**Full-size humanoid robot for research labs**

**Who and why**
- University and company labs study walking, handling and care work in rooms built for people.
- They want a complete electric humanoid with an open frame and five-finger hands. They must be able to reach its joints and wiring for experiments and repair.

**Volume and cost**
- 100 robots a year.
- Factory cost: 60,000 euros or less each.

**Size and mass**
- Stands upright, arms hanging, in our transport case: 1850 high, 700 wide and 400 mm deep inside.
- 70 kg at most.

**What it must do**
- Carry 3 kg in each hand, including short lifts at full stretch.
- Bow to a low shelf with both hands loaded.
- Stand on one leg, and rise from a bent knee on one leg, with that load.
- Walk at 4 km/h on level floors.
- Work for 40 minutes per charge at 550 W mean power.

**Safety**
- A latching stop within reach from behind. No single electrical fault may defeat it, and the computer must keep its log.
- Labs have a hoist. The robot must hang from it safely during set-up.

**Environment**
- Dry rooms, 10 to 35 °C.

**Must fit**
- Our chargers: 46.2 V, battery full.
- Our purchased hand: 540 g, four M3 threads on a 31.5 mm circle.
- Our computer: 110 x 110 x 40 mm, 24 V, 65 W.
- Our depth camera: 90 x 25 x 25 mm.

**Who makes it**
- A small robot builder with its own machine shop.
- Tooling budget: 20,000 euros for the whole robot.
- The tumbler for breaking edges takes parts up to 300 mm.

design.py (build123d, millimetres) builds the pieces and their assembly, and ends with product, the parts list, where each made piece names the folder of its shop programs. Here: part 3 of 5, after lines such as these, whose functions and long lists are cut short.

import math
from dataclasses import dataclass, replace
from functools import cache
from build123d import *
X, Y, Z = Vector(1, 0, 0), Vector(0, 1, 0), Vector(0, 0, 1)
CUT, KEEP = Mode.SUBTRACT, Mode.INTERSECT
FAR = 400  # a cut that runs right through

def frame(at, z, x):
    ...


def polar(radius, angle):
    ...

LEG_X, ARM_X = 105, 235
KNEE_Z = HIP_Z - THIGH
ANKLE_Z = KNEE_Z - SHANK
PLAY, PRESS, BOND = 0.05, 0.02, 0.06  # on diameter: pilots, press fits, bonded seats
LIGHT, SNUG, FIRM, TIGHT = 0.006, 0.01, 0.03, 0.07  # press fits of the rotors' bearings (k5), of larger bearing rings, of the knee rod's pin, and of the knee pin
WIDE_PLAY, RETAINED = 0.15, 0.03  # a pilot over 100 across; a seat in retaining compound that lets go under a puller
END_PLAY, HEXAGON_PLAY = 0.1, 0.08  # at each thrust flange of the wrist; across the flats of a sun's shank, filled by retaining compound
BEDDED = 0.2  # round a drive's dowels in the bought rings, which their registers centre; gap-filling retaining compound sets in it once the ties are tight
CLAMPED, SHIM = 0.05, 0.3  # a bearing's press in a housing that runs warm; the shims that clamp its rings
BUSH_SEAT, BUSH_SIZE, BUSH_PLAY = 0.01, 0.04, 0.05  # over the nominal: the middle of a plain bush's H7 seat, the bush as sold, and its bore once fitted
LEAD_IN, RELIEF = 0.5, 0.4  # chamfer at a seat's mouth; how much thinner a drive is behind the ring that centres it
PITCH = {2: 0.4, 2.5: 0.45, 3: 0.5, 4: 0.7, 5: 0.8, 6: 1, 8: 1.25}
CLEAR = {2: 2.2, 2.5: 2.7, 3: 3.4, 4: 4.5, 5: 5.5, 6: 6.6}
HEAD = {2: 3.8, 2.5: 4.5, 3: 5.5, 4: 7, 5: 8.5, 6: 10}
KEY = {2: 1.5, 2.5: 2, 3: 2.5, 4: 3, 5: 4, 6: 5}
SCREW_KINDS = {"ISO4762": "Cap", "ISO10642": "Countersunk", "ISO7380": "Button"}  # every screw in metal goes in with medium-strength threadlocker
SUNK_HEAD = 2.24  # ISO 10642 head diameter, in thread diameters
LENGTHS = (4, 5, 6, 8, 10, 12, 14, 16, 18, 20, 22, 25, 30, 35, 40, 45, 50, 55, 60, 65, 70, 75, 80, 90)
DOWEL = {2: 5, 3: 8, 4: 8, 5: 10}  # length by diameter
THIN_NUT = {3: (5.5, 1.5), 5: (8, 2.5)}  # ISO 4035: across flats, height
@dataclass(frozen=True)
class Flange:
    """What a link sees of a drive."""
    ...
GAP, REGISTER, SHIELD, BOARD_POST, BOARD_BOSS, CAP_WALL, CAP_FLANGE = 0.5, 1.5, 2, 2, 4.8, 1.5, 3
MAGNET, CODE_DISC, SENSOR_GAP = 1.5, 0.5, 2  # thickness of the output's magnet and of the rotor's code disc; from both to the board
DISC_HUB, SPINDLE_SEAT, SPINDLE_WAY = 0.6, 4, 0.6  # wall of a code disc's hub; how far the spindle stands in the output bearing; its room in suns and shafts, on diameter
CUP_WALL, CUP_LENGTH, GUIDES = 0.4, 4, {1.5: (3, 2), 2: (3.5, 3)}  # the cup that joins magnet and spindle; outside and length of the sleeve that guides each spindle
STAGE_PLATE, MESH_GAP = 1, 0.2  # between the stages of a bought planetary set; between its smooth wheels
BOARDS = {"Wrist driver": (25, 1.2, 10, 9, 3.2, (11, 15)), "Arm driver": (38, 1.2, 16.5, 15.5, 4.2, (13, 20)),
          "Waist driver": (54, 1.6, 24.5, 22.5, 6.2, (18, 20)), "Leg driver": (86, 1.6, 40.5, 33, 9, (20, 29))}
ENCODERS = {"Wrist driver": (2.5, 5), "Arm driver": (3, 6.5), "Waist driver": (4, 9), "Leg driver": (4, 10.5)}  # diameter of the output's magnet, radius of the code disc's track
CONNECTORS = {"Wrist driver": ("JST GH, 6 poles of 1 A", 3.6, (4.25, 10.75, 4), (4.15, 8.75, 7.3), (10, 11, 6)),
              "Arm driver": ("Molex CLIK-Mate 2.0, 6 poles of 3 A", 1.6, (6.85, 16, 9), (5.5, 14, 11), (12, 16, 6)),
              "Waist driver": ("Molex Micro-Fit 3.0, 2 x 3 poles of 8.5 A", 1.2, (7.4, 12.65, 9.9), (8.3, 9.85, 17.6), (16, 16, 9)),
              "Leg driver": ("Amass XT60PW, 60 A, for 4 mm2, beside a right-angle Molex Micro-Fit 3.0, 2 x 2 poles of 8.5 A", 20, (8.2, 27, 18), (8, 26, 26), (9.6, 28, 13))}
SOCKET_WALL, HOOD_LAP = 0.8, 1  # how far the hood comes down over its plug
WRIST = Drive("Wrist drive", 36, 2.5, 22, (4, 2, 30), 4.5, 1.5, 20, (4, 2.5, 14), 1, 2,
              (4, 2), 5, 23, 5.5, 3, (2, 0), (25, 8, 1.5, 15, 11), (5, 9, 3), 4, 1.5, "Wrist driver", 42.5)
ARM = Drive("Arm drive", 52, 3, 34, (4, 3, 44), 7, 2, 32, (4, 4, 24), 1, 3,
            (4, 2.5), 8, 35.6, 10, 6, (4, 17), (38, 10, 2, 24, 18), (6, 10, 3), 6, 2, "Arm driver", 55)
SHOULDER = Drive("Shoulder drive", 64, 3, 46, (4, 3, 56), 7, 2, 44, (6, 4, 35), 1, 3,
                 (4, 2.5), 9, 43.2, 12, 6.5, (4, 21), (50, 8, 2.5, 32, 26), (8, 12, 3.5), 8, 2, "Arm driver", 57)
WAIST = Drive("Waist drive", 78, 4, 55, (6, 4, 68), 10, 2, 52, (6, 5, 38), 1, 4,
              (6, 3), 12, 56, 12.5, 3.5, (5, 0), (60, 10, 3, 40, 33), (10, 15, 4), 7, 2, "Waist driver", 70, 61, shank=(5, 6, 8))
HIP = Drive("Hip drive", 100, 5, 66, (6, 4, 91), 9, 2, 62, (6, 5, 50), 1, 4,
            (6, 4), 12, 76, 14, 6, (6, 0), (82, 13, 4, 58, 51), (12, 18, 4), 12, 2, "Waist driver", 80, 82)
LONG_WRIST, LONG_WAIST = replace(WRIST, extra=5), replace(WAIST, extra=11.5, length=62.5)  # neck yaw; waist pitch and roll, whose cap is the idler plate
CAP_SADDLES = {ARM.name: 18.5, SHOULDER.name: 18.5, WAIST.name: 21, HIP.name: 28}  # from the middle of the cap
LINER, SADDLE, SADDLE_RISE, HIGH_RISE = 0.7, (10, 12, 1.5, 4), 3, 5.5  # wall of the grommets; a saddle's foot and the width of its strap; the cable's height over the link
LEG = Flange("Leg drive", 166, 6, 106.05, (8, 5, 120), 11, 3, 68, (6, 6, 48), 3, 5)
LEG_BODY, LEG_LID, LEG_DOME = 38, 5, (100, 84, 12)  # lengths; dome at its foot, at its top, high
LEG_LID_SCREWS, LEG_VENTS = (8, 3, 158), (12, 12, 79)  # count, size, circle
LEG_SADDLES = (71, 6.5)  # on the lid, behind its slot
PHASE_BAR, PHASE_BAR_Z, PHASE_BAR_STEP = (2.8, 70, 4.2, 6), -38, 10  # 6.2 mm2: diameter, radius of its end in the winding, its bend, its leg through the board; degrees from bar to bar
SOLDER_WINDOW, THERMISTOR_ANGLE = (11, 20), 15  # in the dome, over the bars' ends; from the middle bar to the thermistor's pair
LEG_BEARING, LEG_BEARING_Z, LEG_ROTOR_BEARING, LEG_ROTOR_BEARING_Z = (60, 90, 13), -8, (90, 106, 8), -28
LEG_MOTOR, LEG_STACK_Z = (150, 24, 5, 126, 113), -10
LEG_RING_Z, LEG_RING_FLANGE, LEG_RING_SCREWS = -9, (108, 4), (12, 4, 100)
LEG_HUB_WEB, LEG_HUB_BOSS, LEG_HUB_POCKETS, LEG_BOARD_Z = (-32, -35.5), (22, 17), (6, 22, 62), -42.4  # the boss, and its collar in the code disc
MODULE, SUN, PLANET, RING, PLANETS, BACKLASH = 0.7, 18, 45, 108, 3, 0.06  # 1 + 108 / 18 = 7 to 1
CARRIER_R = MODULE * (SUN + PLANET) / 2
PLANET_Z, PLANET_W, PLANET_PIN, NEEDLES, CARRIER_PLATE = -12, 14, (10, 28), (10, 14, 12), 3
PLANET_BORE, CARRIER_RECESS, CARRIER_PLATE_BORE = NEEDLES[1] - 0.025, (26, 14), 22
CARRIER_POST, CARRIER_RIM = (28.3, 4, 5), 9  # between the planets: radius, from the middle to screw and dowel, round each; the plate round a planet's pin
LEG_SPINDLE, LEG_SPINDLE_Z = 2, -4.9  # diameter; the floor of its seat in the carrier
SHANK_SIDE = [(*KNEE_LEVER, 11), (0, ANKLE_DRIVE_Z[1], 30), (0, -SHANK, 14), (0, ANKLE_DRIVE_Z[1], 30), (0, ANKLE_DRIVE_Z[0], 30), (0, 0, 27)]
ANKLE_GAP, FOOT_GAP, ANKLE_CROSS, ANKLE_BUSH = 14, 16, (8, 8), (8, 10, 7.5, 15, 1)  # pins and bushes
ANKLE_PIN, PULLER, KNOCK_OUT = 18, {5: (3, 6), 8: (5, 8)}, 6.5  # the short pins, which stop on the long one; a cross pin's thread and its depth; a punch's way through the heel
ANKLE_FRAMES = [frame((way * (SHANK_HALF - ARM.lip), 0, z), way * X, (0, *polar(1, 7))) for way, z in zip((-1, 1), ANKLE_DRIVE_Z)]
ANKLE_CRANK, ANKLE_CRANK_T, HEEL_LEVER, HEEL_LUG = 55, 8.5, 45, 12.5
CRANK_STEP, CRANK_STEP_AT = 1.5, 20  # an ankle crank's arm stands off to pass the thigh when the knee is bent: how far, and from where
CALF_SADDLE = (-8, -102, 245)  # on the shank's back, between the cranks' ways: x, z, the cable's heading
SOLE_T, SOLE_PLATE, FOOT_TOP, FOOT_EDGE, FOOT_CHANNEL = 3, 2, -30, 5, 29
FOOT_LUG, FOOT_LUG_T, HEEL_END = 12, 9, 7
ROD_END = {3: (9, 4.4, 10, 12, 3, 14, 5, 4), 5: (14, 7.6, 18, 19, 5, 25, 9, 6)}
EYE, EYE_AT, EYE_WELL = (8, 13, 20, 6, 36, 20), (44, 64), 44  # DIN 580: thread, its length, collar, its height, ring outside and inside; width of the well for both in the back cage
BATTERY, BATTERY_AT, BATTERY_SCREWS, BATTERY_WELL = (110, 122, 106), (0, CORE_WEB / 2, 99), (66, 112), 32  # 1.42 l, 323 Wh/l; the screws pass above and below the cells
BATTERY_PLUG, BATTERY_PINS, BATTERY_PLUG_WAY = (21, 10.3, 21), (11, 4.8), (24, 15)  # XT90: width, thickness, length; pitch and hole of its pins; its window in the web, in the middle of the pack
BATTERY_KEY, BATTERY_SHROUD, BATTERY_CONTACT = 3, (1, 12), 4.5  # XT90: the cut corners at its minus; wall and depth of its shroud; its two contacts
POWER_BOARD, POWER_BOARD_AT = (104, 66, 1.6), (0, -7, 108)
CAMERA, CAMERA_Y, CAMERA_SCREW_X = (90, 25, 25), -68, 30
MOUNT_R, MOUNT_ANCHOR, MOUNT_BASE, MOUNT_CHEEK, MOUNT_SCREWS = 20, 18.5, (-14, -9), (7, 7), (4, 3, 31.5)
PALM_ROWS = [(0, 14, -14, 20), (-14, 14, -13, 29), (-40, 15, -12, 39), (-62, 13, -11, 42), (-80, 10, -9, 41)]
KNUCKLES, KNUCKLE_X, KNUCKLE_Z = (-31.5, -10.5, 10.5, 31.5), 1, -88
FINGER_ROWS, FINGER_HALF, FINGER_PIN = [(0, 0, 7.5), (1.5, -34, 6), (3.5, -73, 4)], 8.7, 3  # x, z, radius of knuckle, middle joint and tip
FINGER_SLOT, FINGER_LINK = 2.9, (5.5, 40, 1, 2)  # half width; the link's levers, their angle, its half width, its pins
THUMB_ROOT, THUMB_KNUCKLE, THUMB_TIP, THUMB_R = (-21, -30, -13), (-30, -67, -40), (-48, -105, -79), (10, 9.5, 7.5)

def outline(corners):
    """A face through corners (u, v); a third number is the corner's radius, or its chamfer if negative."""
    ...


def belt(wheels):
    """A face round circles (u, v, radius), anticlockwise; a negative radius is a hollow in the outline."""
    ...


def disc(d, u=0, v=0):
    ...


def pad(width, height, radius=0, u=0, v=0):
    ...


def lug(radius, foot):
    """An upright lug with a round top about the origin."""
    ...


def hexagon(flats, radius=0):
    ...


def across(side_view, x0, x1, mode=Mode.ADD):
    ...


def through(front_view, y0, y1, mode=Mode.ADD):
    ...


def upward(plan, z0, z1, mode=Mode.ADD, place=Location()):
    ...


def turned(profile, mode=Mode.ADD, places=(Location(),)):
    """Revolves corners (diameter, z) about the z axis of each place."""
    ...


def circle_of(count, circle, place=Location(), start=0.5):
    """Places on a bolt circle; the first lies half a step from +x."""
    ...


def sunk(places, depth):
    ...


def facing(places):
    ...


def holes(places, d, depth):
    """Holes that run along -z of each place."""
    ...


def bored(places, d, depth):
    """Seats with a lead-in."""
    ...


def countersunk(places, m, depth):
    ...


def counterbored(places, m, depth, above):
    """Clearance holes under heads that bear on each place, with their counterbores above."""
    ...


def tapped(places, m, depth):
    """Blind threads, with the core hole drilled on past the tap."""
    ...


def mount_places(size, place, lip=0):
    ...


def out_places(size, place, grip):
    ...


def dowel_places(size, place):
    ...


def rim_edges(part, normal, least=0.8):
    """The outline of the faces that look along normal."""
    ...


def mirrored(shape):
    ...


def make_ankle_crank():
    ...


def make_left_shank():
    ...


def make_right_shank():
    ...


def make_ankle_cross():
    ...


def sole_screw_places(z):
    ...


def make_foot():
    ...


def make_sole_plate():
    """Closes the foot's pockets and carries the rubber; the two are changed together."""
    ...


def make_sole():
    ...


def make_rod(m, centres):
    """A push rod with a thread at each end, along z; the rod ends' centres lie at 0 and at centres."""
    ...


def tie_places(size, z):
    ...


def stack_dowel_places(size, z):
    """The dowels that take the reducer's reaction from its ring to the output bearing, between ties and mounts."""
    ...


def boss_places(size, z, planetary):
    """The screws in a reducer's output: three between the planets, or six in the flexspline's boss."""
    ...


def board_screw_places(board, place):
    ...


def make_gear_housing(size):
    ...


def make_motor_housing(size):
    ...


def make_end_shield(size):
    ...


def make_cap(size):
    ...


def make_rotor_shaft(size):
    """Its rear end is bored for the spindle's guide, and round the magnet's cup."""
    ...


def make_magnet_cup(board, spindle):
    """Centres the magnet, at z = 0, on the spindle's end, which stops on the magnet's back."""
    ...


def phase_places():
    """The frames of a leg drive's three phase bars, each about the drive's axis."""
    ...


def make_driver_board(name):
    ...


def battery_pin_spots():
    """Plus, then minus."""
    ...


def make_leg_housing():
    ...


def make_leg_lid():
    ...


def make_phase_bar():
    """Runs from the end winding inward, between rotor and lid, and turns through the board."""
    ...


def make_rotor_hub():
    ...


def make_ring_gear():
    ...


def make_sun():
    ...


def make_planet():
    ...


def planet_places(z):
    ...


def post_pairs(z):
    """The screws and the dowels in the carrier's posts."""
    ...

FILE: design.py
def make_carrier():
    """Its posts and the carrier plate hold the far ends of the planets' pins."""
    seat, back, plate = LEG_BEARING[0] + SNUG, PLANET_Z + GAP, PLANET_Z - PLANET_W - GAP
    screwed, dowelled = post_pairs(plate)
    with BuildPart() as carrier:
        turned([(0, LEG.proud), (seat, LEG.proud, -LEAD_IN), (seat, LEG_BEARING_Z), (LEG.hub, LEG_BEARING_Z), (LEG.hub, back), (0, back)])
        for pair in zip(screwed, dowelled):
            upward(belt([(p.position.X, p.position.Y, CARRIER_POST[2]) for p in pair]), plate, back)
        holes([Pos(0, 0, LEG.proud)], *CARRIER_RECESS)
        bored(facing([Pos(0, 0, back)]), LEG_SPINDLE + SNUG, LEG_SPINDLE_Z - back)
        holes([Location()], LEG_SPINDLE / 2, FAR)  # lets the air out of the spindle's seat
        tapped(out_places(LEG, Location(), 0), LEG.outs[1], 12)
        holes(dowel_places(LEG, Location()), LEG.dowel - PRESS, DOWEL[LEG.dowel] / 2 + 1)
        bored(facing(planet_places(back)), PLANET_PIN[0] - PRESS, 11)
        tapped(facing(screwed), 4, 10)
        bored(facing(dowelled), 4 - PRESS, 7)
    return carrier.part


def make_carrier_plate():
    screwed, dowelled = post_pairs(CARRIER_PLATE)
    rims = [[(p.position.X, p.position.Y, radius) for p in places] for places, radius in ((planet_places(0), CARRIER_RIM), (screwed, CARRIER_POST[2] + 0.5), (dowelled, CARRIER_POST[2] + 0.5))]
    with BuildPart() as plate:
        upward(belt([rim for third in zip(*rims) for rim in third]), 0, CARRIER_PLATE)
        holes(planet_places(CARRIER_PLATE), PLANET_PIN[0] - PRESS, CARRIER_PLATE)
        holes([Pos(0, 0, CARRIER_PLATE)], CARRIER_PLATE_BORE, CARRIER_PLATE)
        countersunk(facing(sunk(screwed, CARRIER_PLATE)), 4, CARRIER_PLATE)
        holes(dowelled, 4 + PRESS, CARRIER_PLATE)
    return plate.part


def make_output_ring():
    """Clamps the output bearing's inner ring under the link, and is the link's pilot."""
    seat, z = LEG_BEARING[0] - PRESS, LEG_BEARING_Z + LEG_BEARING[2] + SHIM
    with BuildPart() as ring:
        turned([(seat, z, -LEAD_IN), (LEG.hub, z), (LEG.hub, LEG.proud, -0.3), (seat, LEG.proud)])
    return ring.part


# ================================================================ bought parts
def make_screw(standard, m, length):
    shank = [(0, -length), (m, -length)]
    with BuildPart() as screw:
        if standard == "ISO4762":
            turned([*shank, (m, 0), (HEAD[m], 0), (HEAD[m], m), (0, m)])
            upward(hexagon(KEY[m]), 0.45 * m, m, CUT)
        elif standard == "ISO7380":
            turned([*shank, (m, 0), (1.9 * m, 0), (1.9 * m, 0.12 * m), (m, 0.55 * m, 0.4 * m), (0, 0.55 * m)])
            upward(hexagon(KEY[m] * 0.8), 0.2 * m, m, CUT)
        else:
            turned([*shank, (m, (m - SUNK_HEAD * m) / 2), (SUNK_HEAD * m, 0), (0, 0)])
            upward(hexagon(KEY[m] * 0.8), -0.45 * m, 0, CUT)
    return screw.part


def make_tapping_screw():
    with BuildPart() as screw:
        turned([(0, -9.5), (2.9, -9.5, -0.8), (2.9, 0), (5.6, 0), (5.6, 2.2, -0.8), (0, 2.2)])
    return screw.part


def make_nut(m, flats, height):
    with BuildPart() as nut:
        upward(hexagon(flats), 0, height)
        holes([Pos(0, 0, height)], m, height)
    return nut.part


def make_pin(d, length):
    with BuildPart() as pin:
        turned([(0, 0), (d, 0, -d / 10), (d, length, -d / 10), (0, length)])
    return pin.part


def make_puller_pin(d, length):
    """Its thread opens on z = 0."""
    with BuildPart() as pin:
        add(make_pin(d, length))
        tapped(facing([Location()]), *PULLER[d])
    return pin.part


def make_ring(bore, outside, width):
    with BuildPart() as ring:
        turned([(bore, 0), (outside, 0), (outside, width), (bore, width)])
    return ring.part


def make_bush(bore, outside, length, flange, thickness):
    """The flange lies on z = 0, the body toward -z."""
    with BuildPart() as bush:
        turned([(bore + BUSH_PLAY, thickness), (flange, thickness), (flange, 0), (outside + BUSH_SIZE, 0), (outside + BUSH_SIZE, thickness - length, -0.3), (bore + BUSH_PLAY, thickness - length)])
    return bush.part


def make_wall_grommet(size, corner, outside, bore):
    """Lines a round or, with a corner's radius, a hexagonal hole along x in the wall of a tube about z, and bends to that wall."""
    def opening(grow):
        return Rot(0, 0, 90) * hexagon(size + 2 * grow, corner + grow) if corner else disc(size + 2 * grow)

    with BuildPart() as grommet:
        across(opening(1), 0, FAR)
        upward(disc(outside + 0.1), -FAR, FAR, CUT)
        across(opening(-0.05), 0, FAR)
        across(opening(-LINER), -FAR, FAR, CUT)
        upward(disc(outside + 1.6) - disc(bore), -FAR, FAR, KEEP)
    return grommet.part


def make_saddle(d, rise, tube):
    """The cable runs along x, rise above the link; the foot is hollow if it stands on a tube of that diameter, which is negative if the cable runs round the tube."""
    length, width, foot, strap = SADDLE
    with BuildPart() as saddle:
        upward(pad(length, width, 2), -foot if tube else 0, foot)
        across(Pos(0, rise + d / 2) * lug(d / 2 + 1.3, foot - rise - d / 2), -strap / 2, strap / 2)
        across(disc(d + 0.3, 0, rise + d / 2), -FAR, FAR, CUT)
        if tube:
            (across if tube > 0 else through)(disc(abs(tube), 0, -abs(tube) / 2), -FAR, FAR, CUT)
    return saddle.part


def make_socket(sizes, *_):
    """Stands on z = 0, open toward +z."""
    *sides, height = sizes
    with BuildPart() as socket:
        upward(pad(*sides), 0, height)
        upward(pad(*(side - 2 * SOCKET_WALL for side in sides)), height / 3, height, CUT)
    return socket.part


def make_plug(socket, plug, hood):
    """Mated with its socket. Where it has a hood."""
    # contacts and latch are left out
    (*mouth, height), (*body, mated) = socket, plug
    with BuildPart() as mate:
        upward(pad(*(side - 2 * SOCKET_WALL - 0.1 for side in mouth)), height / 3, height)
        upward(pad(*body), height, mated)
        if hood:
            upward(pad(*hood[:2], 0.4 * min(hood[:2])), mated - HOOD_LAP, mated - HOOD_LAP + hood[2])
    return mate.part


def make_port_plug(nose, body):
    """Its nose points down from z = 0."""
    with BuildPart() as mate:
        upward(pad(*nose[:3]), -nose[3], 0)
        upward(pad(*body[:3]), 0, body[3])
    return mate.part


def make_eye_bolt():
    m, length, collar, height, outside, inside = EYE
    with BuildPart() as bolt:
        turned([(0, -length), (m, -length, -0.7), (m, 0), (collar, 0), (collar, height / 2), (m / 2, height), (0, height)])
        with Locations(Pos(0, 0, outside / 2 + 0.1) * Rot(90, 0, 0)):
            Torus((outside + inside) / 4, (outside - inside) / 4)
    return bolt.part


def track(d, z, width):
    """The vee between a bearing's rings."""
    # rollers or balls, cage and seals are one ridge on the inner ring
    return [(d, z - width / 6), (d + width / 3, z), (d, z + width / 6)]


def make_outer_ring(bore, outside, width):
    split = (bore + outside) / 2 - width / 6 + 0.2
    with BuildPart() as ring:
        turned([(outside, width, -width / 20), (outside, 0, -width / 20), (split, 0), *track(split, width / 2, width), (split, width)])
    return ring.part


def make_inner_ring(bore, outside, width):
    split = (bore + outside) / 2 - width / 6
    with BuildPart() as ring:
        turned([(bore, width, -width / 20), (bore, 0, -width / 20), (split, 0), *track(split, width / 2, width), (split, width)])
    return ring.part


def make_output_bearing_outer(size):
    split, step = size.hub + 0.3, size.z_cup + REGISTER
    with BuildPart() as ring:
        turned([(split, 0), (size.od, 0, -0.3), (size.od, step), (size.register, step), (size.register, size.z_cup), (split, size.z_cup), *track(split, size.z_cup / 2, size.bearing)])
        holes(mount_places(size, Pos(0, 0, -size.lip)), size.mounts[1], size.bearing)
        holes(tie_places(size, 0), size.ties[1], size.bearing)
        holes(facing(stack_dowel_places(size, size.z_cup)), size.ties[1] + BEDDED, size.bearing / 2)
    return ring.part


def boss_holes(size):
    return boss_places(size, size.z_cup, True) + (boss_places(size, size.z_cup, False) if size.boss[1] else [])


def make_output_bearing_inner(size):
    nose = size.z_cup - size.boss_t + GAP
    with BuildPart() as ring:
        turned([(0, size.proud), (0, nose), (size.spigot, nose, -0.3), (size.spigot, size.z_cup), (size.hub, size.z_cup), *track(size.hub, size.z_cup / 2, size.bearing), (size.hub, size.proud, -0.3)])
        holes([Pos(0, 0, size.proud)], size.outs[2] - size.outs[1] - 4, size.thread_depth)
        bored(facing([Pos(0, 0, nose)]), size.spindle, size.z_spindle - nose)
        holes([Location()], size.spindle / 2, FAR)  # lets the air out of the spindle's seat
        holes(out_places(size, Location(), 0), size.outs[1], size.thread_depth)
        holes(dowel_places(size, Location()), size.dowel - PRESS, DOWEL[size.dowel] / 2)
        holes(boss_holes(size), size.boss[0], size.thread_depth)
        holes(facing(circle_of(3, size.outs[2], Pos(0, 0, size.z_cup))), size.dowel + PRESS, size.dowel + GAP)  # for the pins of a planet carrier
    return ring.part


def make_reducer_ring(size, planetary):
    """Circular spline or ring gear."""
    # the fine teeth of the bought sets are smooth
    barrel = [(size.teeth + 2.4, size.z_ring), (size.teeth + 2.4, size.z_cup - 1), (size.teeth, size.z_cup - 1)] if planetary else [(size.teeth, size.z_ring)]
    with BuildPart() as ring:
        turned([(size.teeth, size.z_web), (size.register, size.z_web), (size.register, size.z_ring), *barrel])
        holes(tie_places(size, size.z_ring), CLEAR[size.ties[1]], size.flange)
        holes(stack_dowel_places(size, size.z_ring), size.ties[1] + BEDDED, size.flange)
    return ring.part


def make_flexspline(size):
    (m, circle), bore = size.boss, size.spigot + SNUG
    boss, outside, back = circle + HEAD[m], size.teeth - 0.2, size.z_cup - size.boss_t
    with BuildPart() as cup:
        turned([(bore, size.z_cup), (boss, size.z_cup), (boss, size.z_cup - GAP), (outside, size.z_cup - GAP, -1), (outside, size.z_web + GAP), (outside - 1, size.z_web + GAP),
                (outside - 1, size.z_cup - 2 * GAP, -0.7), (boss, size.z_cup - 2 * GAP), (boss, back), (bore, back)])
        holes(boss_places(size, back, False), CLEAR[m], size.boss_t)
    return cup.part


def make_planet_carrier(size, stages):
    """The output of a bought planetary set. All stages run in the one ring, so each sun is the ring over its stage's ratio less 1."""
    # the planets, carriers and inner suns of all stages are one piece
    back, plate = size.z_cup - size.boss_t, size.teeth - 2
    room = back - size.z_ring - GAP - (len(stages) - 1) * STAGE_PLATE
    faces = (room,) if len(stages) == 2 else (2 * room / 3, room / 3)  # width of the teeth, from the output back; the first stage has the ring's flange
    with BuildPart() as carrier:
        turned([(0, size.z_cup), (size.hub - 1, size.z_cup), (size.hub - 1, size.z_cup - GAP), (plate, size.z_cup - GAP), (plate, back), (0, back)])
        turned([(0, 0), (size.dowel, 0), (size.dowel, size.dowel, -0.3), (0, size.dowel)], places=circle_of(3, size.outs[2], Pos(0, 0, size.z_cup)))
        z = back
        for ratio, face in zip(stages[::-1], (*faces, size.flange)):
            sun = size.teeth / (ratio - 1)
            for place in circle_of(3, (size.teeth + sun) / 2):
                upward(disc((size.teeth - sun) / 2 - 2 * MESH_GAP), z - face, z, place=place)
            if z - face > size.z_ring:
                upward(disc(sun), z - face, z)
                upward(disc(plate), z - face - STAGE_PLATE, z - face)
            z -= face + STAGE_PLATE
        holes([Pos(0, 0, size.z_cup)], size.spigot + SNUG, size.boss_t)
        holes([Location()], size.spindle + SPINDLE_WAY, FAR)
        counterbored(boss_places(size, back, True), size.boss[0], size.boss_t, FAR)
    return carrier.part


def make_reducer_input(size, stages):
    """First sun, or wave generator."""
    with BuildPart() as driven:
        upward(disc(size.teeth / (stages[0] - 1) if stages else size.teeth - 1.4), size.z_web + GAP, size.z_ring)
        if size.shank:
            pilot, flats, length = size.shank
            upward(disc(size.stub - RETAINED), size.z_web - pilot, size.z_web + GAP)
            upward(hexagon(flats - HEXAGON_PLAY), size.z_web - pilot - length, size.z_web - pilot)
            holes([Location()], size.spindle + SPINDLE_WAY, FAR)
        else:
            upward(disc(size.stub + LIGHT + RETAINED) - pad(FAR, FAR, 0, size.flat + RETAINED / 2 + FAR / 2), size.z_web, size.z_ring, CUT)
    return driven.part


def make_code_disc(bore, outside, hub):
    """Its face lies on z = 0; hub is its whole length."""
    with BuildPart() as code:
        upward(disc(outside), 0, CODE_DISC)
        upward(disc(bore + 2 * DISC_HUB), 0, hub)
        holes([Pos(0, 0, hub)], bore + RETAINED, hub)
    return code.part


def make_stator(outside, stack, coil, gap, bore):
    """The stack's front face lies on z = 0."""
    with BuildPart() as stator:
        turned([(outside, 0), (outside, -stack), (outside - 4, -stack), (outside - 4, -stack - coil, -coil / 4), (gap + 3, -stack - coil, -coil / 4), (gap + 3, -stack), (gap, -stack), (gap, 0),
                (gap + 3, 0), (gap + 3, coil, -coil / 4), (outside - 4, coil, -coil / 4), (outside - 4, 0)])
    return stator.part


def make_leg_stator(*sizes):
    """With the beds of its three phase ends, in which the bars are soldered."""
    d, start, *_ = PHASE_BAR
    with BuildPart() as stator:
        add(make_stator(*sizes))
        for place in phase_places():
            upward(lug(d / 2 + PRESS, -d), sizes[3] / 2, start, CUT, place * frame((0, 0, PHASE_BAR_Z - LEG_STACK_Z), X, Y))
    return stator.part


def make_rotor(outside, stack, coil, gap, bore):
    with BuildPart() as rotor:
        turned([(bore, 0), (gap - 0.8, 0), (gap - 0.8, -stack), (bore, -stack)])
    return rotor.part


def make_rod_eye(m):
    """The pin runs along x, the rod along z."""
    ball, _, _, eye, width, reach, depth, _ = ROD_END[m]
    with BuildPart() as end:
        across(disc(eye), -width / 2, width / 2)
        across(pad(m + 2, eye / 4, 0, 0, eye / 2), -width / 2, width / 2)
        upward(Rot(0, 0, 30) * hexagon(THIN_NUT[m][0] - 0.5), eye / 2 + 1, reach)
        Sphere(ball / 2 + 0.04, mode=CUT)
        holes([Pos(0, 0, reach)], m, depth + 1)
    return end.part


def make_rod_ball(m):
    ball, neck, length = ROD_END[m][:3]
    with BuildPart() as end:
        Sphere(ball / 2)
        Cylinder(neck / 2, length)
        Hole(m / 2 + 0.05)
    return end.part


def make_box_unit(size, radius, screws, m, well, ports):
    """A bought unit in a case, on z = 0, with wells for its screws. ports: the place of each, and the nose of its plug."""
    with BuildPart() as unit:
        upward(pad(*size[:2], radius), 0, size[2])
        chamfer(rim_edges(unit, Z), 1.5)
        counterbored([Pos(0, 0, size[2] - well) * p for p in screws], m, size[2], well)
        for place, (width, thickness, corner, depth) in ports:
            upward(pad(width + 0.1, thickness + 0.1, corner + 0.05), -depth, 0, CUT, place)
    return unit.part


def battery_plug_face(grown=0):
    """The cut corners keep a pack that is turned round from going home."""
    x, y = (size / 2 + grown for size in BATTERY_PLUG[:2])
    return outline([(-x, -y, 1), (x, -y, -BATTERY_KEY), (x, y, -BATTERY_KEY), (-x, y, 1)])


def make_battery_plug():
    """Its foot stands on the board at z = 0, and its shroud points down."""
    length, (wall, depth) = BATTERY_PLUG[2], BATTERY_SHROUD
    with BuildPart() as housing:
        upward(battery_plug_face(), -length, 0)
        upward(battery_plug_face(-wall), -length, depth - length, CUT)
        holes([Pos(x, 0) for x, _ in battery_pin_spots()], BATTERY_CONTACT, length)
    return housing.part


def make_battery(*sizes):
    """The pack in its case, with the socket sunk into its foot."""
    case, depth = make_box_unit(*sizes), BATTERY_PLUG[2] + POWER_BOARD_AT[1] - BATTERY_AT[1] + GAP
    with BuildPart() as pack:
        add(case)
        upward(battery_plug_face(PLAY) - battery_plug_face(-BATTERY_SHROUD[0] - PLAY), 0, depth, CUT)
        holes(facing([Pos(x, 0) for x, _ in battery_pin_spots()]), BATTERY_CONTACT, depth)
    return pack.part


def make_camera():
    width, height, depth = CAMERA
    with BuildPart() as camera:
        through(pad(width, height, 10, 0, height / 2), -depth / 2, depth / 2)
        holes([frame((x, -depth / 2, height / 2), -Y, X) for x in (-33, -18, 12, 32)], 9, 1.5)  # lenses and projector
        holes([frame((x, 0, 0), -Z, X) for x in (-CAMERA_SCREW_X, CAMERA_SCREW_X)], 3, 6)
    return camera.part


def make_control(hole, head, height, depth):
    """A button or socket with a threaded barrel; a tall one has a mushroom head."""
    collar = [(hole + 5, 0), (hole + 5, 4), (hole, 4), (hole, height / 2), (head, height / 2)] if height > 10 else [(head, 0)]
    with BuildPart() as control:
        turned([(0, -depth), (hole, -depth), (hole, 0), *collar, (head, height, height / 4), (0, height)])
    return control.part


def link_ends():
    """A finger's link runs from behind the knuckle to in front of the middle joint, so the tip curls as far as the finger bends."""
    x, z = polar(FINGER_LINK[0], -FINGER_LINK[1])
    return (x, z), (FINGER_ROWS[1][0] - x, FINGER_ROWS[1][1] + z)


def finger_fork(cheek, link_pin, y=0):
    """Two cheeks in a finger's slot, with the pin for its link between them."""
    for way in (-1, 1):
        through(cheek, y + way * (FINGER_LINK[2] + 0.2), y + way * (FINGER_SLOT - 0.2))
    through(link_pin, y - FINGER_SLOT + 0.2, y + FINGER_SLOT - 0.2)


def make_left_palm():
    with BuildPart() as palm:
        loft([Pos(0, 0, z) * pad(back - inner, 2 * half, 8, (back + inner) / 2) for z, back, inner, half in PALM_ROWS])
        upward(disc(2 * MOUNT_R - 1), -8, 0)
        knuckle = Pos(KNUCKLE_X, KNUCKLE_Z)
        for y in KNUCKLES:
            finger_fork(knuckle * belt([(0, 0, 4), (*link_ends()[0], 2), (0, 12, 6)]), knuckle * disc(FINGER_LINK[3], *link_ends()[0]), y)
        through(knuckle * disc(FINGER_PIN), KNUCKLES[0] - FINGER_HALF, KNUCKLES[-1] + FINGER_HALF)
        with Locations(THUMB_ROOT):
            Sphere(THUMB_R[0] + 0.2, mode=CUT)
        holes(circle_of(MOUNT_SCREWS[0], MOUNT_SCREWS[2]), MOUNT_SCREWS[1], 6)
    return palm.part


def make_right_palm():
    return mirrored(make_left_palm())


def make_finger():
    knuckle, middle, _ = FINGER_ROWS
    with BuildPart() as finger:
        through(belt([knuckle, middle]), -FINGER_HALF, FINGER_HALF)
        fillet(rim_edges(finger, Y) + rim_edges(finger, -Y), 3)
        ends = [disc(2 * radius + 7, x, z) for x, z, radius in (knuckle, middle)]
        through(belt([(*knuckle[:2], 4.2), (*middle[:2], 4.2)]) + ends, -FINGER_SLOT, FINGER_SLOT, CUT)
        for x, z, _ in (knuckle, middle):
            through(disc(FINGER_PIN + 0.1, x, z), -FAR, FAR, CUT)
    return finger.part


def make_finger_tip():
    _, (x, z, radius), end = FINGER_ROWS
    with BuildPart() as tip:
        through(belt([(x, z, 4.5), end]), 1 - FINGER_HALF, FINGER_HALF - 1)
        fillet(rim_edges(tip, Y) + rim_edges(tip, -Y), 3)
        through(disc(2 * radius + 4.4, x, z), -FAR, FAR, CUT)
        finger_fork(belt([(x, z, 3.5), (*link_ends()[1], 2), (x + 0.5, z - 11, 3)]), disc(FINGER_LINK[3], *link_ends()[1]))
        through(disc(FINGER_PIN, x, z), -FINGER_HALF, FINGER_HALF)
    return tip.part


def make_finger_link():
    ends, (*_, half, pin_d) = link_ends(), FINGER_LINK
    with BuildPart() as link:
        through(belt([(*end, 1) for end in ends]) + [disc(2 * pin_d, *end) for end in ends], -half, half)
        for end in ends:
            through(disc(pin_d + 0.1, *end), -half, half, CUT)
    return link.part


def make_phalanx(length, root, tip, socket):
    """A member of the thumb, along z from its own ball; the next one sits in its socket."""
    with BuildPart() as member:
        revolve(Plane.XZ * (belt([(0, 0, root), (0, length, tip)]) & pad(FAR, FAR, 0, FAR / 2)), Axis.Z)
        if socket:
            upward(disc(FAR), length - 0.7 * tip, FAR, CUT)
            with Locations((0, 0, length)):
                Sphere(tip + 0.2, mode=CUT)
    return member.part


# ================================================================ where each copy stands, and how it goes in
SHAPES, PIECES, PLACES, BODIES = {}, {}, {}, {"pelvis": []}
JOINS, JOINTS, LOOPS, COUPLES, DRIVES, TOOLS, CABLES, HOODS, PLUGS, SADDLES = [], [], [], [], [], [], [], {}, {}, {}
GREY, AL6061, AL7075 = "#dedcde paint", "aluminium 6061-T6", "aluminium 7075-T6"
DENSITY = {"bearing steel": 7.8, "alloy steel": 7.8, "laminated steel and copper": 6.2, "steel and neodymium": 7.5, "plastic": 1.5,
           "stainless steel": 7.9, "aluminium": 2.7}


def made(name, material, make, *sizes, finish=GREY):
    SHAPES[name], PIECES[name] = (make, sizes), {"folder": name.lower().replace(" ", "_").replace(".", "_"), "material": material, "finish": finish}
    return name


def bought(name, sold_as, make, *sizes, **facts):
    SHAPES[name], PIECES[name] = (make, sizes), {"bought": sold_as, **facts}
    return name


def put(name, place, body):
    PLACES.setdefault(name, []).append(place)
    BODIES.setdefault(body, []).append(copy := f"{name}-{len(PLACES[name])}")
    return copy


def numbers(vector):
    return [round(v, 4) + 0 for v in Vector(vector)]


def way_of(place, direction=Z):
    return (place * Pos(direction)).position - place.position


def step(copies, way=None, travel=150):
    return {"put": copies if isinstance(copies, list) else [copies], **({"from": numbers(way), "travel": travel} if way else {})}


def path(copies, *moves):
    return {"put": copies if isinstance(copies, list) else [copies], "path": [numbers(move) for move in moves]}


def group(name, steps, way=None, travel=150):
    return [{"group": name, "steps": steps}, step("@" + name, way, travel)]


def join(first, second, how="press"):
    JOINS.append([first, second, how])
    return first


def threads(places, m, depth):
    return [{"male": False, "d": m, "pitch": PITCH[m], "from": numbers(p.position), "to": numbers((p * Pos(0, 0, -depth)).position)} for p in places]


def screws(m, grip, depth, places, body, standard="ISO4762", approach=None, well=0):
    """The steps that drive screws through grip into threads of that depth; approach is the side that they are brought in from, if their axis is blocked; well is the depth of a hole that they stand in."""
    length = max(n for n in LENGTHS if n <= grip + min(depth, 2.6 * m))
    name = bought(f"{SCREW_KINDS[standard]} screw M{m}x{length}", f"{standard} M{m}x{length}", make_screw, standard, m, length)
    ways = {}
    for place in places:
        ways.setdefault(tuple(numbers(way_of(place))), []).append(put(name, place, body))
    if approach:
        return [path(copy, Vector(way) * (length + 30), approach * 200) for way, copies in ways.items() for copy in copies]
    return [step(copies, Vector(way), length + 4 + well) for way, copies in ways.items()]


def flush_screws(m, grip, depth, places, body):
    return screws(m, grip, depth, places, body, "ISO10642")


def pin(d, length, place, body, into, standard="ISO2338", how="press", **facts):
    """A dowel from the place along its z, fixed in a copy."""
    return join(put(bought(f"Pin {d}x{length:g}", f"{standard} {d}x{length:g}", make_pin, d, length, **facts), place, body), into, how)


def puller_pin(d, length, place, body, into):
    sold_as = f"hardened dowel pin with puller thread M{PULLER[d][0]}, {d} m6 x {length}, DIN 7979 D"
    return join(put(bought(f"Puller pin {d}x{length}", sold_as, make_puller_pin, d, length, material="alloy steel", finish="ground steel"), place, body), into)


def output_dowels(size, place, body, into):
    length = DOWEL[size.dowel]
    return step([pin(size.dowel, length, seat, body, into) for seat in sunk(dowel_places(size, place), length / 2)], way_of(place), 15)


def bearing(sold_as, sizes, place, outer_body, inner_body):
    name = sold_as.split(",")[0].capitalize() + " " + "x".join(map(str, sizes))
    sold_as = f"{sold_as}, {' x '.join(map(str, sizes))}"
    facts = dict(material="bearing steel", finish="ground steel")
    return [put(bought(name + " outer ring", sold_as, make_outer_ring, *sizes, **facts), place, outer_body), put(bought(name + " inner ring", sold_as, make_inner_ring, *sizes, **facts), place, inner_body)]


def bush(sizes, place, body, into):
    sold_as = "flanged plain bush {} x {} x {}, flange {}, fibre-filled plastic".format(*sizes)
    return join(put(bought(f"Flanged bush {sizes[0]}", sold_as, make_bush, *sizes, material="plastic", finish="grey plastic"), place, body), into)


def wall_grommet(sizes, place, body, into):
    name = bought(f"Edge grommet {sizes[0]}", f"slit rubber edge grommet for a {sizes[0]} mm hole", make_wall_grommet, *sizes, material="rubber", finish="black rubber")
    return step(join(put(name, place, body), into, "glue"), way_of(place, X), 20)


def saddle(word, body, link, place, rise=SADDLE_RISE, tube=0):
    """Marks where the harness is tied to a link; the cable runs along the place's x."""
    SADDLES[word] = (body, link, place, rise, tube)


def on_tube(d, z, angle, heading):
    """A place on a tube about z, with its x along the tube."""
    return Rot(0, 0, angle) * frame((d / 2, 0, z), X, Z * heading)


def cap_saddle(side, word, body, size, place, angle, heading):
    """On the cap of the drive that was built last, level with its plug's hood. place: that of the left drive."""
    cap, seat = f"{size.name} cap-{len(PLACES[size.name + ' cap'])}", Rot(0, 0, angle) * frame((CAP_SADDLES[size.name], 0, size.z_end), -Z, X * heading)
    saddle(side(word), body, cap, side.turned(place * seat), SADDLE_RISE if size.dome else HIGH_RISE)


def cable(d, stations, finish="#dedcde rubber"):
    """A cable through stations (body, point, and its heading if that is fixed); elsewhere it heads from the one before to the one after."""
    points = [Vector(point) for _, point, *_ in stations]
    legs = [(b - a).normalized() for a, b in zip(points, points[1:])]
    ways = [(a + b).normalized() for a, b in zip(legs[:1] + legs, legs + legs[-1:])]
    CABLES.append({"d": d, "finish": finish, "through": [[body, numbers(point), numbers((*fixed, way)[0])] for (body, point, *fixed), way in zip(stations, ways)]})


def hinge(name, on, moves, at, axis, limits=None):
    JOINTS.append({"name": name, "type": "hinge", "on": on, "moves": moves, "at": numbers(at), "axis": numbers(axis), **({"range": list(limits)} if limits else {})})
    return name


class Side:
    """Turns what is laid out for the left side into the right side's."""

    def __init__(self, name):
        self.name, self.way = name, 1 if name == "left" else -1

    def __call__(self, word):
        return f"{self.name} {word}"

    def vector(self, v):
        return Vector(self.way * Vector(v).X, Vector(v).Y, Vector(v).Z)

    def axis(self, v):
        return self.vector(v) * self.way

    def turned(self, place):
        """For a piece that is symmetric about its own xz plane."""
        return frame(self.vector(place.position), self.vector(way_of(place)), self.vector(way_of(place, X)))

    def shifted(self, place):
        """For a mirrored piece, or one that is symmetric about its own yz plane."""
        return frame(self.vector(place.position), self.vector(way_of(place)), self.axis(way_of(place, X)))

    def handed(self, word, material, left, right):
        return made(self(word).capitalize(), material, left if self.way > 0 else right)


SIDES = Side("left"), Side("right")


@dataclass(frozen=True)
class Gearing:
    size: Flange
    ratio: int  # negative: a strain wave set, whose output turns the other way
    rated: float
    peak: float
    speed: int
    stages: tuple = ()  # of a bought planetary set, from the motor to the output; at the peak no flank bears more than 1650 MPa


# peak = the motor's peak x ratio x efficiency (0.95 for one planetary stage, 0.78 to 0.87 for two or three, 0.65 for strain wave sets), and no more than the reducer bears
# speed is without load; the drivers weaken the field above 1150 deg/s in hip pitch and knee, 800 in the neck's yaw and 1300 at the small cranks
MOTORS = {"Leg drive": (11, 34), "Hip drive": (1.4, 4.2), "Waist drive": (0.5, 1.5), "Shoulder drive": (0.25, 0.75), "Arm drive": (0.19, 0.62), "Wrist drive": (0.063, 0.2)}  # N m, rated and peak

LEG_7, HIP_31, WAIST_51 = Gearing(LEG, 7, 73, 225, 2140), Gearing(HIP, 31, 36, 100, 690, (31 / 7, 7)), Gearing(WAIST, 51, 22, 66, 960, (50 / 7, 50 / 7))
SHOULDER_80, ARM_100, ARM_30, ANKLE_36 = Gearing(SHOULDER, -80, 13, 38, 520), Gearing(ARM, -100, 11, 30, 420), Gearing(ARM, -30, 3.7, 10, 1380), Gearing(ARM, 36, 6, 19, 1160, (5, 7.2))
WAIST_100 = Gearing(LONG_WAIST, 100, 41, 124, 600, (5, 5, 4))  # the full bow with both hands loaded asks 101 N m of the waist's pitch, for some seconds
WIDE_WAIST_51 = replace(WAIST_51, size=LONG_WAIST)
WRIST_30, NECK_64 = Gearing(WRIST, 30, 1.5, 4, 1600, (60 / 13, 6.5)), Gearing(LONG_WRIST, 64, 3.2, 10, 1380, (4, 4, 4))


def motor_pieces(size, sizes):
    sold_as = "frameless torque motor {} x {}, bore {}, 48 V, {} N m, {} peak, with winding thermistor".format(*sizes[:2], sizes[4], *MOTORS[size.name])
    return (bought(size.name + " stator", sold_as, make_leg_stator if size is LEG else make_stator, *sizes, material="laminated steel and copper", finish="copper"),
            bought(size.name + " rotor", sold_as, make_rotor, *sizes, material="steel and neodymium", finish="nickel"))


def encoders(board, place, top, seat, hub, spindle, start, rotor, shaft, holder, moving, output):
    """An optical code disc on the rotor, and a magnet, the only one near the board, on a spindle from the output; the board reads both.
    Gives the step of the spindle, which is bonded to the floor of its seat while the output is bare, that of its guide, and those of disc and magnet."""
    length, back, (pole, track), (outside, width) = round(start - top - MAGNET, 1), way_of(place, -Z), ENCODERS[board], GUIDES[spindle]
    code = bought(f"Code disc {seat}", f"reflective aluminium code disc with index{' and hub' * (hub > CODE_DISC)}, {2 * track + 3:g} x {seat} x {hub:g}", make_code_disc, seat, 2 * track + 3, hub, material="aluminium", finish="aluminium")
    magnet = bought(f"Encoder magnet {pole}", f"diametrally magnetised sensor magnet {pole} x {MAGNET}, N45SH", make_ring, 0, pole - RETAINED, MAGNET, material="steel and neodymium", finish="nickel")
    rod = bought(f"Spindle {spindle}x{length:g}", f"ground shaft {spindle} d8, cut to {length:g}, stainless steel 316", make_pin, spindle - RETAINED, length, material="stainless steel", finish="ground steel")
    guide = bought(f"Spindle guide {spindle}", f"plain sleeve bush {spindle} x {outside} x {width}, fibre-filled plastic", make_ring, spindle + RETAINED, outside + BUSH_SIZE, width, material="plastic", finish="grey plastic")
    cup = made(f"Magnet cup {pole}", AL6061, make_magnet_cup, next(name for name in ENCODERS if ENCODERS[name][0] == pole), spindle, finish="aluminium")
    face = place * Pos(0, 0, top)
    rod, cup = put(rod, face * Pos(0, 0, MAGNET), moving), put(cup, face, moving)
    return (step(join(rod, output, "glue"), back, 20), step(join(put(guide, face * Pos(0, 0, CUP_LENGTH + GAP), rotor), holder), back, 15),
            [step(join(put(code, face, rotor), shaft, "glue"), back, 20), *group(cup + " with magnet", [step(join(cup, rod, "glue")), step(join(put(magnet, face, moving), cup, "glue"), back, 10)], back, 20)])


def connector(name, kind, sizes, word, seat, body, endwise):
    """A socket and its plug, whose cable leaves at its end or from its side."""
    (*_, mouth), (*grip, mated), hood = sizes
    sold_as = f"latching connector {kind}, socket and plug" + " with splice hood" * bool(hood)
    start, back = (mated - HOOD_LAP, hood) if hood else (mouth, (*grip, mated - mouth))
    HOODS[word] = (body, seat * Pos(0, 0, start + back[2] / 2), back, endwise)
    return [put(bought(f"{name} {half}", sold_as, make, *sizes, material="plastic", finish="#dedcde plastic"), seat, body) for half, make in (("socket", make_socket), ("plug", make_plug))]


def driver_board(name, label, place, body, way):
    """The step that brings a board in with its socket; the plug waits for the harness."""
    (kind, x, *sizes), lying, word = CONNECTORS[name], name == "Leg driver", label.removesuffix(" drive")
    seat = place * Pos(x, 0, BOARDS[name][1]) * (frame(Z * sizes[0][0] / 2, X, Z) if lying else Location())
    board = put(made(name, "FR4", make_driver_board, name, finish="green"), place, body)
    socket, mate = connector(name, kind, sizes, word, seat, body, lying)
    PLUGS[word] = step(mate, way_of(seat), 30)
    return group(label + " board", [step(board), step(join(socket, board, "solder"), way_of(place), 15)], way, 20)


def plugged(*words):
    """The steps for plugs that must go in before a link or a cover closes over them."""
    return [PLUGS.pop(word) for word in words]


def stacked_drive(label, gearing, place, fixed, moving):
    size, stages, rotor_body, back = gearing.size, gearing.stages, label + " rotor", way_of(place, -Z)
    usual, behind = next(other for other in (WRIST, ARM, SHOULDER, WAIST, HIP) if other.name == size.name), place * Pos(0, 0, -size.extra)
    steel, m = dict(material="alloy steel", finish="bright steel"), size.ties[1]
    sold_as = f"crossed roller bearing with tapped rings, {size.od} x {size.bearing}, sealed"
    outer = put(bought(size.name + " bearing outer ring", sold_as, make_output_bearing_outer, usual, material="bearing steel", finish=GREY,
                       threads=threads(mount_places(size, Pos(0, 0, -size.lip)), size.mounts[1], size.bearing) + threads(tie_places(size, 0), m, size.bearing)), place, fixed)
    inner = put(bought(size.name + " bearing inner ring", sold_as, make_output_bearing_inner, usual, material="bearing steel", finish=GREY,
                       threads=threads(out_places(size, Location(), 0), size.outs[1], size.thread_depth) + threads(boss_holes(size), size.boss[0], size.thread_depth)), place, moving)
    kind = f"{size.name.split()[0]} reducer {abs(gearing.ratio)}" + (" wide" if size.extra and len(stages) == 2 else "")
    if stages:
        sold_as = f"planetary reducer, component set {size.register:g} x {size.z_cup - size.z_web:g}, stages {' x '.join(f'{ratio:.3g}' for ratio in stages)}, {gearing.ratio} to 1, {gearing.peak} N m peak"
        sold_as += ", sun with hexagon shank" * bool(size.shank)
        words, output = (" ring gear", " sun"), bought(kind + " carrier", sold_as, make_planet_carrier, size, stages, **steel)
    else:
        sold_as = f"strain wave reducer, short cup component set {round(size.teeth / 2.54)}, {-gearing.ratio} to 1, {gearing.peak} N m peak"
        words, output = (" circular spline", " wave generator"), bought(kind + " flexspline", sold_as, make_flexspline, size, **steel)
    output, ring = put(output, place, moving), put(bought(kind + words[0], sold_as, make_reducer_ring, size, bool(stages), **steel), place, fixed)
    driven = put(bought(kind + words[1], sold_as, make_reducer_input, size, stages, **steel), place, rotor_body)
    gear_housing = put(made(f"{size.name}{' long' if size.extra else ''} gear housing", AL6061, make_gear_housing, size), place, fixed)
    housing, shield = (put(made(f"{size.name} {word}", AL6061, make, usual), behind, fixed) for word, make in (("motor housing", make_motor_housing), ("end shield", make_end_shield)))
    shaft = put(made(size.name + " rotor shaft", AL7075, make_rotor_shaft, usual, finish="aluminium"), behind, rotor_body)
    stator, rotor = (put(name, place * Pos(0, 0, size.z_stack), body) for name, body in zip(motor_pieces(size, size.motor), (fixed, rotor_body)))
    front, rear = (bearing("ball bearing, sealed", size.ball, place * Pos(0, 0, z), fixed, rotor_body) for z in (size.z_room, size.z_rear - GAP - size.ball[2]))
    for first, second, how in ((front[0], housing, "glue"), (rear[0], shield, "glue"), (front[1], shaft, "press"), (rear[1], shaft, "press"), (driven, shaft, "glue")):
        join(first, second, how)
    tip = size.z_cup + size.bearing / 2
    dowels = [pin(m, 2 * int((tip - size.z_web - GAP) / 2), place * seat, fixed, gear_housing, how="glue" if size.bonded else "press") for seat in facing(stack_dowel_places(size, tip))]
    for dowel in dowels:
        join(join(dowel, outer, "glue"), ring, "glue")
    board, (_, thickness, _, lead_r, lead_d, _) = place * Pos(0, 0, size.z_board) * Rot(180, 0, 0), BOARDS[size.board]
    cable(round(lead_d - 1), [(fixed, (place * Pos(-lead_r, 0, z)).position) for z in (size.z_rear - size.motor[2], size.z_board)], "black rubber")
    if size is LONG_WAIST:  # two ties hold it together until the idler plate closes it in its seat
        closing = tie_screws(size, place, size.z_cap, (0, 3), fixed)
    else:
        closing = [step(put(made(size.name + " cap", AL6061, make_cap, usual), behind, fixed), back, 30), *tie_screws(size, place, size.z_tie, range(size.ties[0]), fixed)]
    top = size.z_board + SENSOR_GAP  # the code disc's hub stops on the rear bearing's inner ring
    spindle, guide, sensing = encoders(size.board, place, top, size.ball[0], size.z_rear - GAP - size.ball[2] - top, size.spindle, size.z_spindle, rotor_body, shaft, shaft, moving, inner)
    steps = [step([outer, inner]), output_dowels(size, place, moving, inner), spindle,
             step(output, back, 70), *screws(size.boss[0], size.boss_t, size.thread_depth - GAP, [place * p for p in boss_places(size, size.z_cup - size.boss_t, stages)], moving, well=size.cup + size.extra),
             *(step(copy, back, 70) for copy in (gear_housing, dowels, ring, driven, housing, join(stator, housing, "glue"))),
             *group(rotor_body, [step(shaft), guide, step(front, -back, 30), step(join(rotor, shaft, "glue"), back, 30), step(rear, back, 30)], back, 70), step(shield, back, 60), *sensing,
             *driver_board(size.board, label, board, fixed, back), *screws(2, thickness, BOARD_POST + SHIELD, board_screw_places(size.board, board * Pos(0, 0, thickness)), fixed), *closing]
    return steps, [stator, rotor], {"between": [driven, output], "unit": True}


def tie_screws(size, place, z, which, body):
    seats = facing(tie_places(size, z))
    return screws(size.ties[1], size.z_cup - z, size.bearing - GAP, [place * seats[k] for k in which], body)


def leg_drive(label, joint, place, fixed, moving):
    rotor_body, back = label + " rotor", way_of(place, -Z)
    outlet = max((place * Rot(0, 0, 360 * k / LEG_LID_SCREWS[0]) for k in range(LEG_LID_SCREWS[0])), key=lambda p: way_of(p, X).Y)  # the lid's slot points back
    housing, lid = put(made("Leg drive housing", AL6061, make_leg_housing), place, fixed), put(made("Leg drive lid", AL6061, make_leg_lid), outlet, fixed)
    carrier, collar = (put(made(word, AL7075, make), place, moving) for word, make in (("Planet carrier", make_carrier), ("Output ring", make_output_ring)))
    ring = put(made("Ring gear", "alloy steel 42CrMo4", make_ring_gear, finish="bright steel"), place, fixed)
    sun = put(made("Sun", "case-hardening steel 16MnCr5", make_sun, finish="bright steel"), place, rotor_body)
    hub = put(made("Rotor hub", AL7075, make_rotor_hub, finish="aluminium"), place, rotor_body)
    plate_z = PLANET_Z - PLANET_W - GAP - CARRIER_PLATE
    plate = put(made("Carrier plate", "steel C45", make_carrier_plate, finish="bright steel"), place * Pos(0, 0, plate_z), moving)
    output = bearing("crossed roller bearing, sealed, static rating 24 kN", LEG_BEARING, place * Pos(0, 0, LEG_BEARING_Z), fixed, moving)
    rib = bearing("thin section bearing, four-point, sealed", LEG_ROTOR_BEARING, place * Pos(0, 0, LEG_ROTOR_BEARING_Z), rotor_body, fixed)
    stator, rotor = (put(name, outlet * Pos(0, 0, LEG_STACK_Z), body) for name, body in zip(motor_pieces(LEG, LEG_MOTOR), (fixed, rotor_body)))
    for first, second in ((output[0], housing), (output[1], carrier), (collar, carrier)):
        join(first, second)
    for first, second in ((rib[0], hub), (rib[1], ring), (sun, hub)):
        join(first, second, "glue")
    pins, wheels = [], []
    for k, seat in enumerate(planet_places(0)):
        body, seat = f"{label} planet {k + 1}", place * Pos(0, 0, PLANET_Z) * Rot(0, 0, 360 * k / PLANETS) * Pos(CARRIER_R, 0)
        roller = bought("Planet pin", "bearing roller {} x {}, 100Cr6, 60 HRC, ground".format(*PLANET_PIN), make_pin, *PLANET_PIN, material="bearing steel", finish="ground steel")
        pins.append(join(join(put(roller, seat * Pos(0, 0, plate_z - GAP - PLANET_Z), moving), carrier), plate))
        planet = put(made("Planet", "case-hardening steel 16MnCr5", make_planet, finish="bright steel"), seat, body)
        needles = bought("Planet needle bearing", "drawn cup needle bearing HK1012, 10 x 14 x 12", make_ring, NEEDLES[0] + 0.03, *NEEDLES[1:], material="bearing steel", finish="ground steel")
        wheels += group(body, [step(planet), step(join(put(needles, seat * Pos(0, 0, -1 - NEEDLES[2]), body), planet), back, 20)], back, 60)
        COUPLES.append({"follows": hinge(body, moving, body, seat.position, joint[1]), "drive": joint[0], "ratio": -RING / PLANET, "between": [planet, ring], "planet": True})
    bore, outside, width = LEG_BEARING
    shims = [put(bought(f"Shim {inside}", f"shim ring {inside} x {over}, chosen about {SHIM} thick to clamp the bearing by 0.03", make_ring, inside + 0.1, over - 0.1, SHIM, material="alloy steel", finish="bright steel"),
                 place * Pos(0, 0, LEG_BEARING_Z + width), body) for inside, over, body in ((outside - 8, outside, fixed), (bore, LEG.hub, moving))]
    (_, thickness, _, lead_r, lead_d, _), lid_z, board = BOARDS["Leg driver"], -LEG_BODY - LEG_LID, outlet * Pos(0, 0, LEG_BOARD_Z)
    lower, upper = sorted((outlet * Pos(LEG_SADDLES[0], way * LEG_SADDLES[1], lid_z) * Rot(180, 0, 0) for way in (-1, 1)), key=lambda p: p.position.Z)
    saddle(label + " in", fixed, lid, upper * Rot(0, 0, 180))
    saddle(label + " out", fixed, lid, lower)
    bars = [join(put(made("Phase bar", "copper", make_phase_bar, finish="orange paint"), outlet * seat, fixed), stator, "solder") for seat in phase_places()]
    beside = outlet * Rot(0, 0, 180 + THERMISTOR_ANGLE)
    pair = ((LEG_MOTOR[3] / 2 + 2, PHASE_BAR_Z, -X), (lead_r + lead_d, PHASE_BAR_Z, -X), (lead_r + lead_d / 2, LEG_BOARD_Z, -Z))
    cable(1, [(fixed, (beside * Pos(r, 0, z)).position, way_of(beside, heading)) for r, z, heading in pair], "black rubber")
    spindle, guide, sensing = encoders("Leg driver", place, LEG_BOARD_Z + SENSOR_GAP, LEG_HUB_BOSS[1], CODE_DISC, LEG_SPINDLE, LEG_SPINDLE_Z, rotor_body, hub, sun, moving, carrier)
    screwed, dowelled = post_pairs(plate_z)
    steps = [step(housing), step(shims[0], back, 60), step(output, back, 60), step(carrier, back, 70), step(shims[1], -back, 15), step(collar, -back, 15), output_dowels(LEG, place, moving, carrier), spindle,
             step(pins, back, 60), step([pin(4, 10, place * seat, moving, carrier) for seat in dowelled], back, 30), step(ring, back, 60),
             *screws(LEG_RING_SCREWS[1], LEG_RING_FLANGE[1], 6, facing(circle_of(LEG_RING_SCREWS[0], LEG_RING_SCREWS[2], place * Pos(0, 0, LEG_RING_Z - LEG_RING_FLANGE[1]))), fixed),
             *wheels, step(plate, back, 40), *flush_screws(4, CARRIER_PLATE, 9, [place * seat for seat in facing(screwed)], moving), step(join(stator, housing, "glue"), back, 60),
             *group(rotor_body, [step(hub), *(step(copy, -back, 50) for copy in (join(rotor, hub, "glue"), rib, sun)), guide], back, 60), *sensing, step(bars, back, 20),
             *group(label + " lid", [step(lid), *driver_board("Leg driver", label, board * Rot(180, 0, 0), fixed, -back),
                                     *screws(2, thickness, 4, board_screw_places("Leg driver", board), fixed)], back, 30),
             *flush_screws(LEG_LID_SCREWS[1], LEG_LID, 6, facing(circle_of(LEG_LID_SCREWS[0], LEG_LID_SCREWS[2], place * Pos(0, 0, lid_z), 0)), fixed)]
    for bar in bars:
        join(bar, f"Leg driver-{len(PLACES['Leg driver'])}", "solder")
    return steps, [stator, rotor], {"between": [sun, planet], "planet": True}


def drive(joint, gearing, place, fixed, moving, lip=0, rates=None):
    """The steps that build a drive and screw it to the link on body fixed. It turns the named hinge; rates is the axis that it is listed for, if it works through a rod."""
    size, turn = gearing.size, next(j for j in JOINTS if j["name"] == joint)
    label, axis = joint.removesuffix(" crank") + " drive", Vector(turn["axis"]) * (1 if turn["on"] == fixed else -1)
    steps, motor, mesh = leg_drive(label, (joint, axis), place, fixed, moving) if size is LEG else stacked_drive(label, gearing, place, fixed, moving)
    COUPLES.append({"follows": hinge(label + " rotor", fixed, label + " rotor", place.position, axis), "drive": joint, "ratio": gearing.ratio, **mesh})
    DRIVES.append({"joint": joint, "by": motor, "rated": gearing.rated, "peak": gearing.peak, "speed": gearing.speed, "brake": False, **(rates or {})})
    depth = -LEG_RING_Z if size is LEG else size.bearing
    return [*group(label, steps, way_of(place, -Z), 140), *flush_screws(size.mounts[1], lip or size.lip, depth - GAP, mount_places(size, place, lip), fixed)]


def output_screws(size, place, grip, body, standard="ISO10642", approach=None):
    return screws(size.outs[1], grip, (12 if size is LEG else size.thread_depth) - GAP, out_places(size, place, grip), body, standard, approach)


def crank(name, piece, thickness, gearing, place, on, rates):
    """The steps for a drive with a crank on it."""
    body = hinge(name + " crank", on, name + " crank", place.position, way_of(place))
    return [*drive(body, gearing, place, on, body, rates=rates), step(put(piece, place, body), way_of(place), 30), *output_screws(gearing.size, place, thickness - gearing.size.pilot, body)]


def push_rod(name, piece, m, near, far, far_head="ISO4762"):
    """A rod between two ball ends. near and far: (body, place on the face that the ball is screwed to, depth of the thread there). Gives its group and the steps of the two screws."""
    _, _, length, _, _, reach, depth, _ = ROD_END[m]
    body, sold_as, steel = name + " rod", f"female rod end M{m}, wide angle", dict(material="alloy steel", finish="bright steel")
    centres = [(place * Pos(0, 0, length / 2)).position for _, place, _ in (near, far)]
    along, span = (centres[1] - centres[0]).normalized(), (centres[1] - centres[0]).length
    rod = put(made(piece, "stainless steel 303", make_rod, m, round(span), finish="bright steel"), Location(Plane(centres[0] + along * (span - round(span)) / 2, z_dir=along)), body)
    eye = bought(f"Rod end M{m} eye", sold_as, make_rod_eye, m, threads=threads([Pos(0, 0, reach)], m, depth + 1), **steel)
    steps, fixings = [step(rod)], []
    for (holder, place, thread), centre, way, head in zip((near, far), centres, (along, -along), ("ISO4762", far_head)):
        seat = frame(centre, way, way_of(place) - way * way_of(place).dot(way))
        nut = put(bought(f"Lock nut M{m}", f"ISO4035 M{m}", make_nut, m, *THIN_NUT[m]), seat * Pos(0, 0, reach) * Rot(0, 0, 30), body)
        ball = put(bought(f"Rod end M{m} ball", sold_as, make_rod_ball, m, **steel), place * Pos(0, 0, length / 2), holder)
        steps += [step(nut, -way, 20), step([put(eye, seat, body), ball], -way, 20)]
        fixings.append(screws(m, length, thread, [place * Pos(0, 0, length)], holder, head))
    JOINTS.append({"name": body, "type": "ball", "on": near[0], "moves": body, "at": numbers(centres[0]), "axis": numbers(along)})
    LOOPS.append({"between": [body, far[0]], "type": "ball", "at": numbers(centres[1])})
    return group(body, steps, Y, 60), *fixings


def cross_joint(cross, sizes, place, gaps, reach, short, bodies, forks, exits):
    """A cross between two forks: one pin along y, and two short ones along x that stop on it; all three are drawn again by their threads. Gives the steps of the first fork's bushes and pin, then those of the second's."""
    d, steps = sizes[0], []
    for axis, gap, end, body, fork, out in zip((Y, X), gaps, (reach, short + d / 2), bodies[1:], forks, exits):
        seats = [place * frame(way * gap * axis, -way * axis, Z) for way in (-1, 1)]
        steps.append([path(bush(sizes, seat, body, fork), way_of(seat) * (sizes[2] + 1), out * 40) for seat in seats])
        pins = [(seats[0], 2 * reach)] if axis == Y else [(seat, short) for seat in seats]
        steps.append([step(puller_pin(d, length, seat * Pos(0, 0, gap - end), bodies[0], cross), way_of(seat, -Z), length + 4) for seat, length in pins])
    return steps


def build_shank(side):
    """Shank, ankle and foot, ready for the knee."""
    shank_body, cross_body, foot_body = side("shank"), side("ankle cross"), side("foot")
    knee, ankle = Pos(LEG_X, 0, KNEE_Z), side.shifted(Pos(LEG_X, 0, ANKLE_Z))
    hinge(side("ankle pitch"), shank_body, cross_body, ankle.position, X, (-60, 30))
    hinge(side("ankle roll"), cross_body, foot_body, ankle.position, side.axis(-Y), (-25, 25))
    shank = put(side.handed("shank", AL7075, make_left_shank, make_right_shank), side.shifted(knee), shank_body)
    foot = put(made("Foot", AL7075, make_foot), ankle, foot_body)
    plate = put(made("Sole plate", AL7075, make_sole_plate), ankle * Pos(0, 0, SOLE_T - ANKLE_Z), foot_body)
    rubber = join(put(made("Sole", "rubber NR", make_sole, finish="#dedcde rubber"), ankle * Pos(0, 0, -ANKLE_Z), foot_body), plate, "glue")
    sole = [*group(side("sole"), [step(plate), step(rubber, -Z, 10)], -Z, 10), *screws(3, SOLE_PLATE, 6.5, [ankle * p for p in sole_screw_places(SOLE_T - ANKLE_Z)], foot_body, "ISO7380")]
    cross = put(made("Ankle cross", "alloy steel 42CrMo4", make_ankle_cross, finish="bright steel"), ankle, cross_body)
    foot_bushes, roll_pin, shank_bushes, pitch_pins = cross_joint(cross, ANKLE_BUSH, ankle, (FOOT_GAP, ANKLE_GAP), FOOT_GAP + FOOT_LUG_T, ANKLE_PIN, (cross_body, foot_body, shank_body), (foot, shank), (Z, -Z))
    steps = [step(shank), *shank_bushes, *group(foot_body, [step(foot), *sole, *foot_bushes, step(cross, Z, 40), *roll_pin], -Z, 60), *pitch_pins]
    for place, (axis, other, peak, speed), rod in zip(ANKLE_FRAMES[::-1], (("roll", "pitch", 15, 1160), ("pitch", "roll", 30, 1160)), ("Short ankle rod", "Long ankle rod")):
        name, place = side("ankle " + axis), side.turned(knee * place)
        # both motors work together in pitch and against each other in roll, and give two thirds of these torques at full toe-up; each is listed for one axis
        rates = {"joint": name, "with": side("ankle " + other), "rated": round(peak * ANKLE_36.rated / ANKLE_36.peak), "peak": peak, "speed": speed}
        steps += crank(name, made("Ankle crank", AL7075, make_ankle_crank), ANKLE_CRANK_T, ANKLE_36, place, shank_body, rates)
        heel = ankle * frame(way_of(place) * HEEL_LUG + Y * HEEL_LEVER, way_of(place), Y)
        inside, outside = (place * Pos(ANKLE_CRANK, 0, ARM.shoulder + z) for z in (CRANK_STEP, ANKLE_CRANK_T))
        ball = outside if axis == "pitch" else inside * Rot(180, 0, 0)  # the thigh folds down just inside the upper crank
        steps += sum(push_rod(name, rod, 5, (name + " crank", ball, ANKLE_CRANK_T - CRANK_STEP), (foot_body, heel, HEEL_LUG - 1)), [])
    cap_saddle(side, "shank saddle", shank_body, ARM, knee * ANKLE_FRAMES[0], -50, -1)
    (x, z, heading), (*_, calf) = CALF_SADDLE, SHANK_SIDE[1]
    saddle(side("calf saddle"), shank_body, shank, side.turned(knee * frame((x, calf, z), Y, Plane.XZ.from_local_coords(polar(1, heading)))))
    return shank, steps
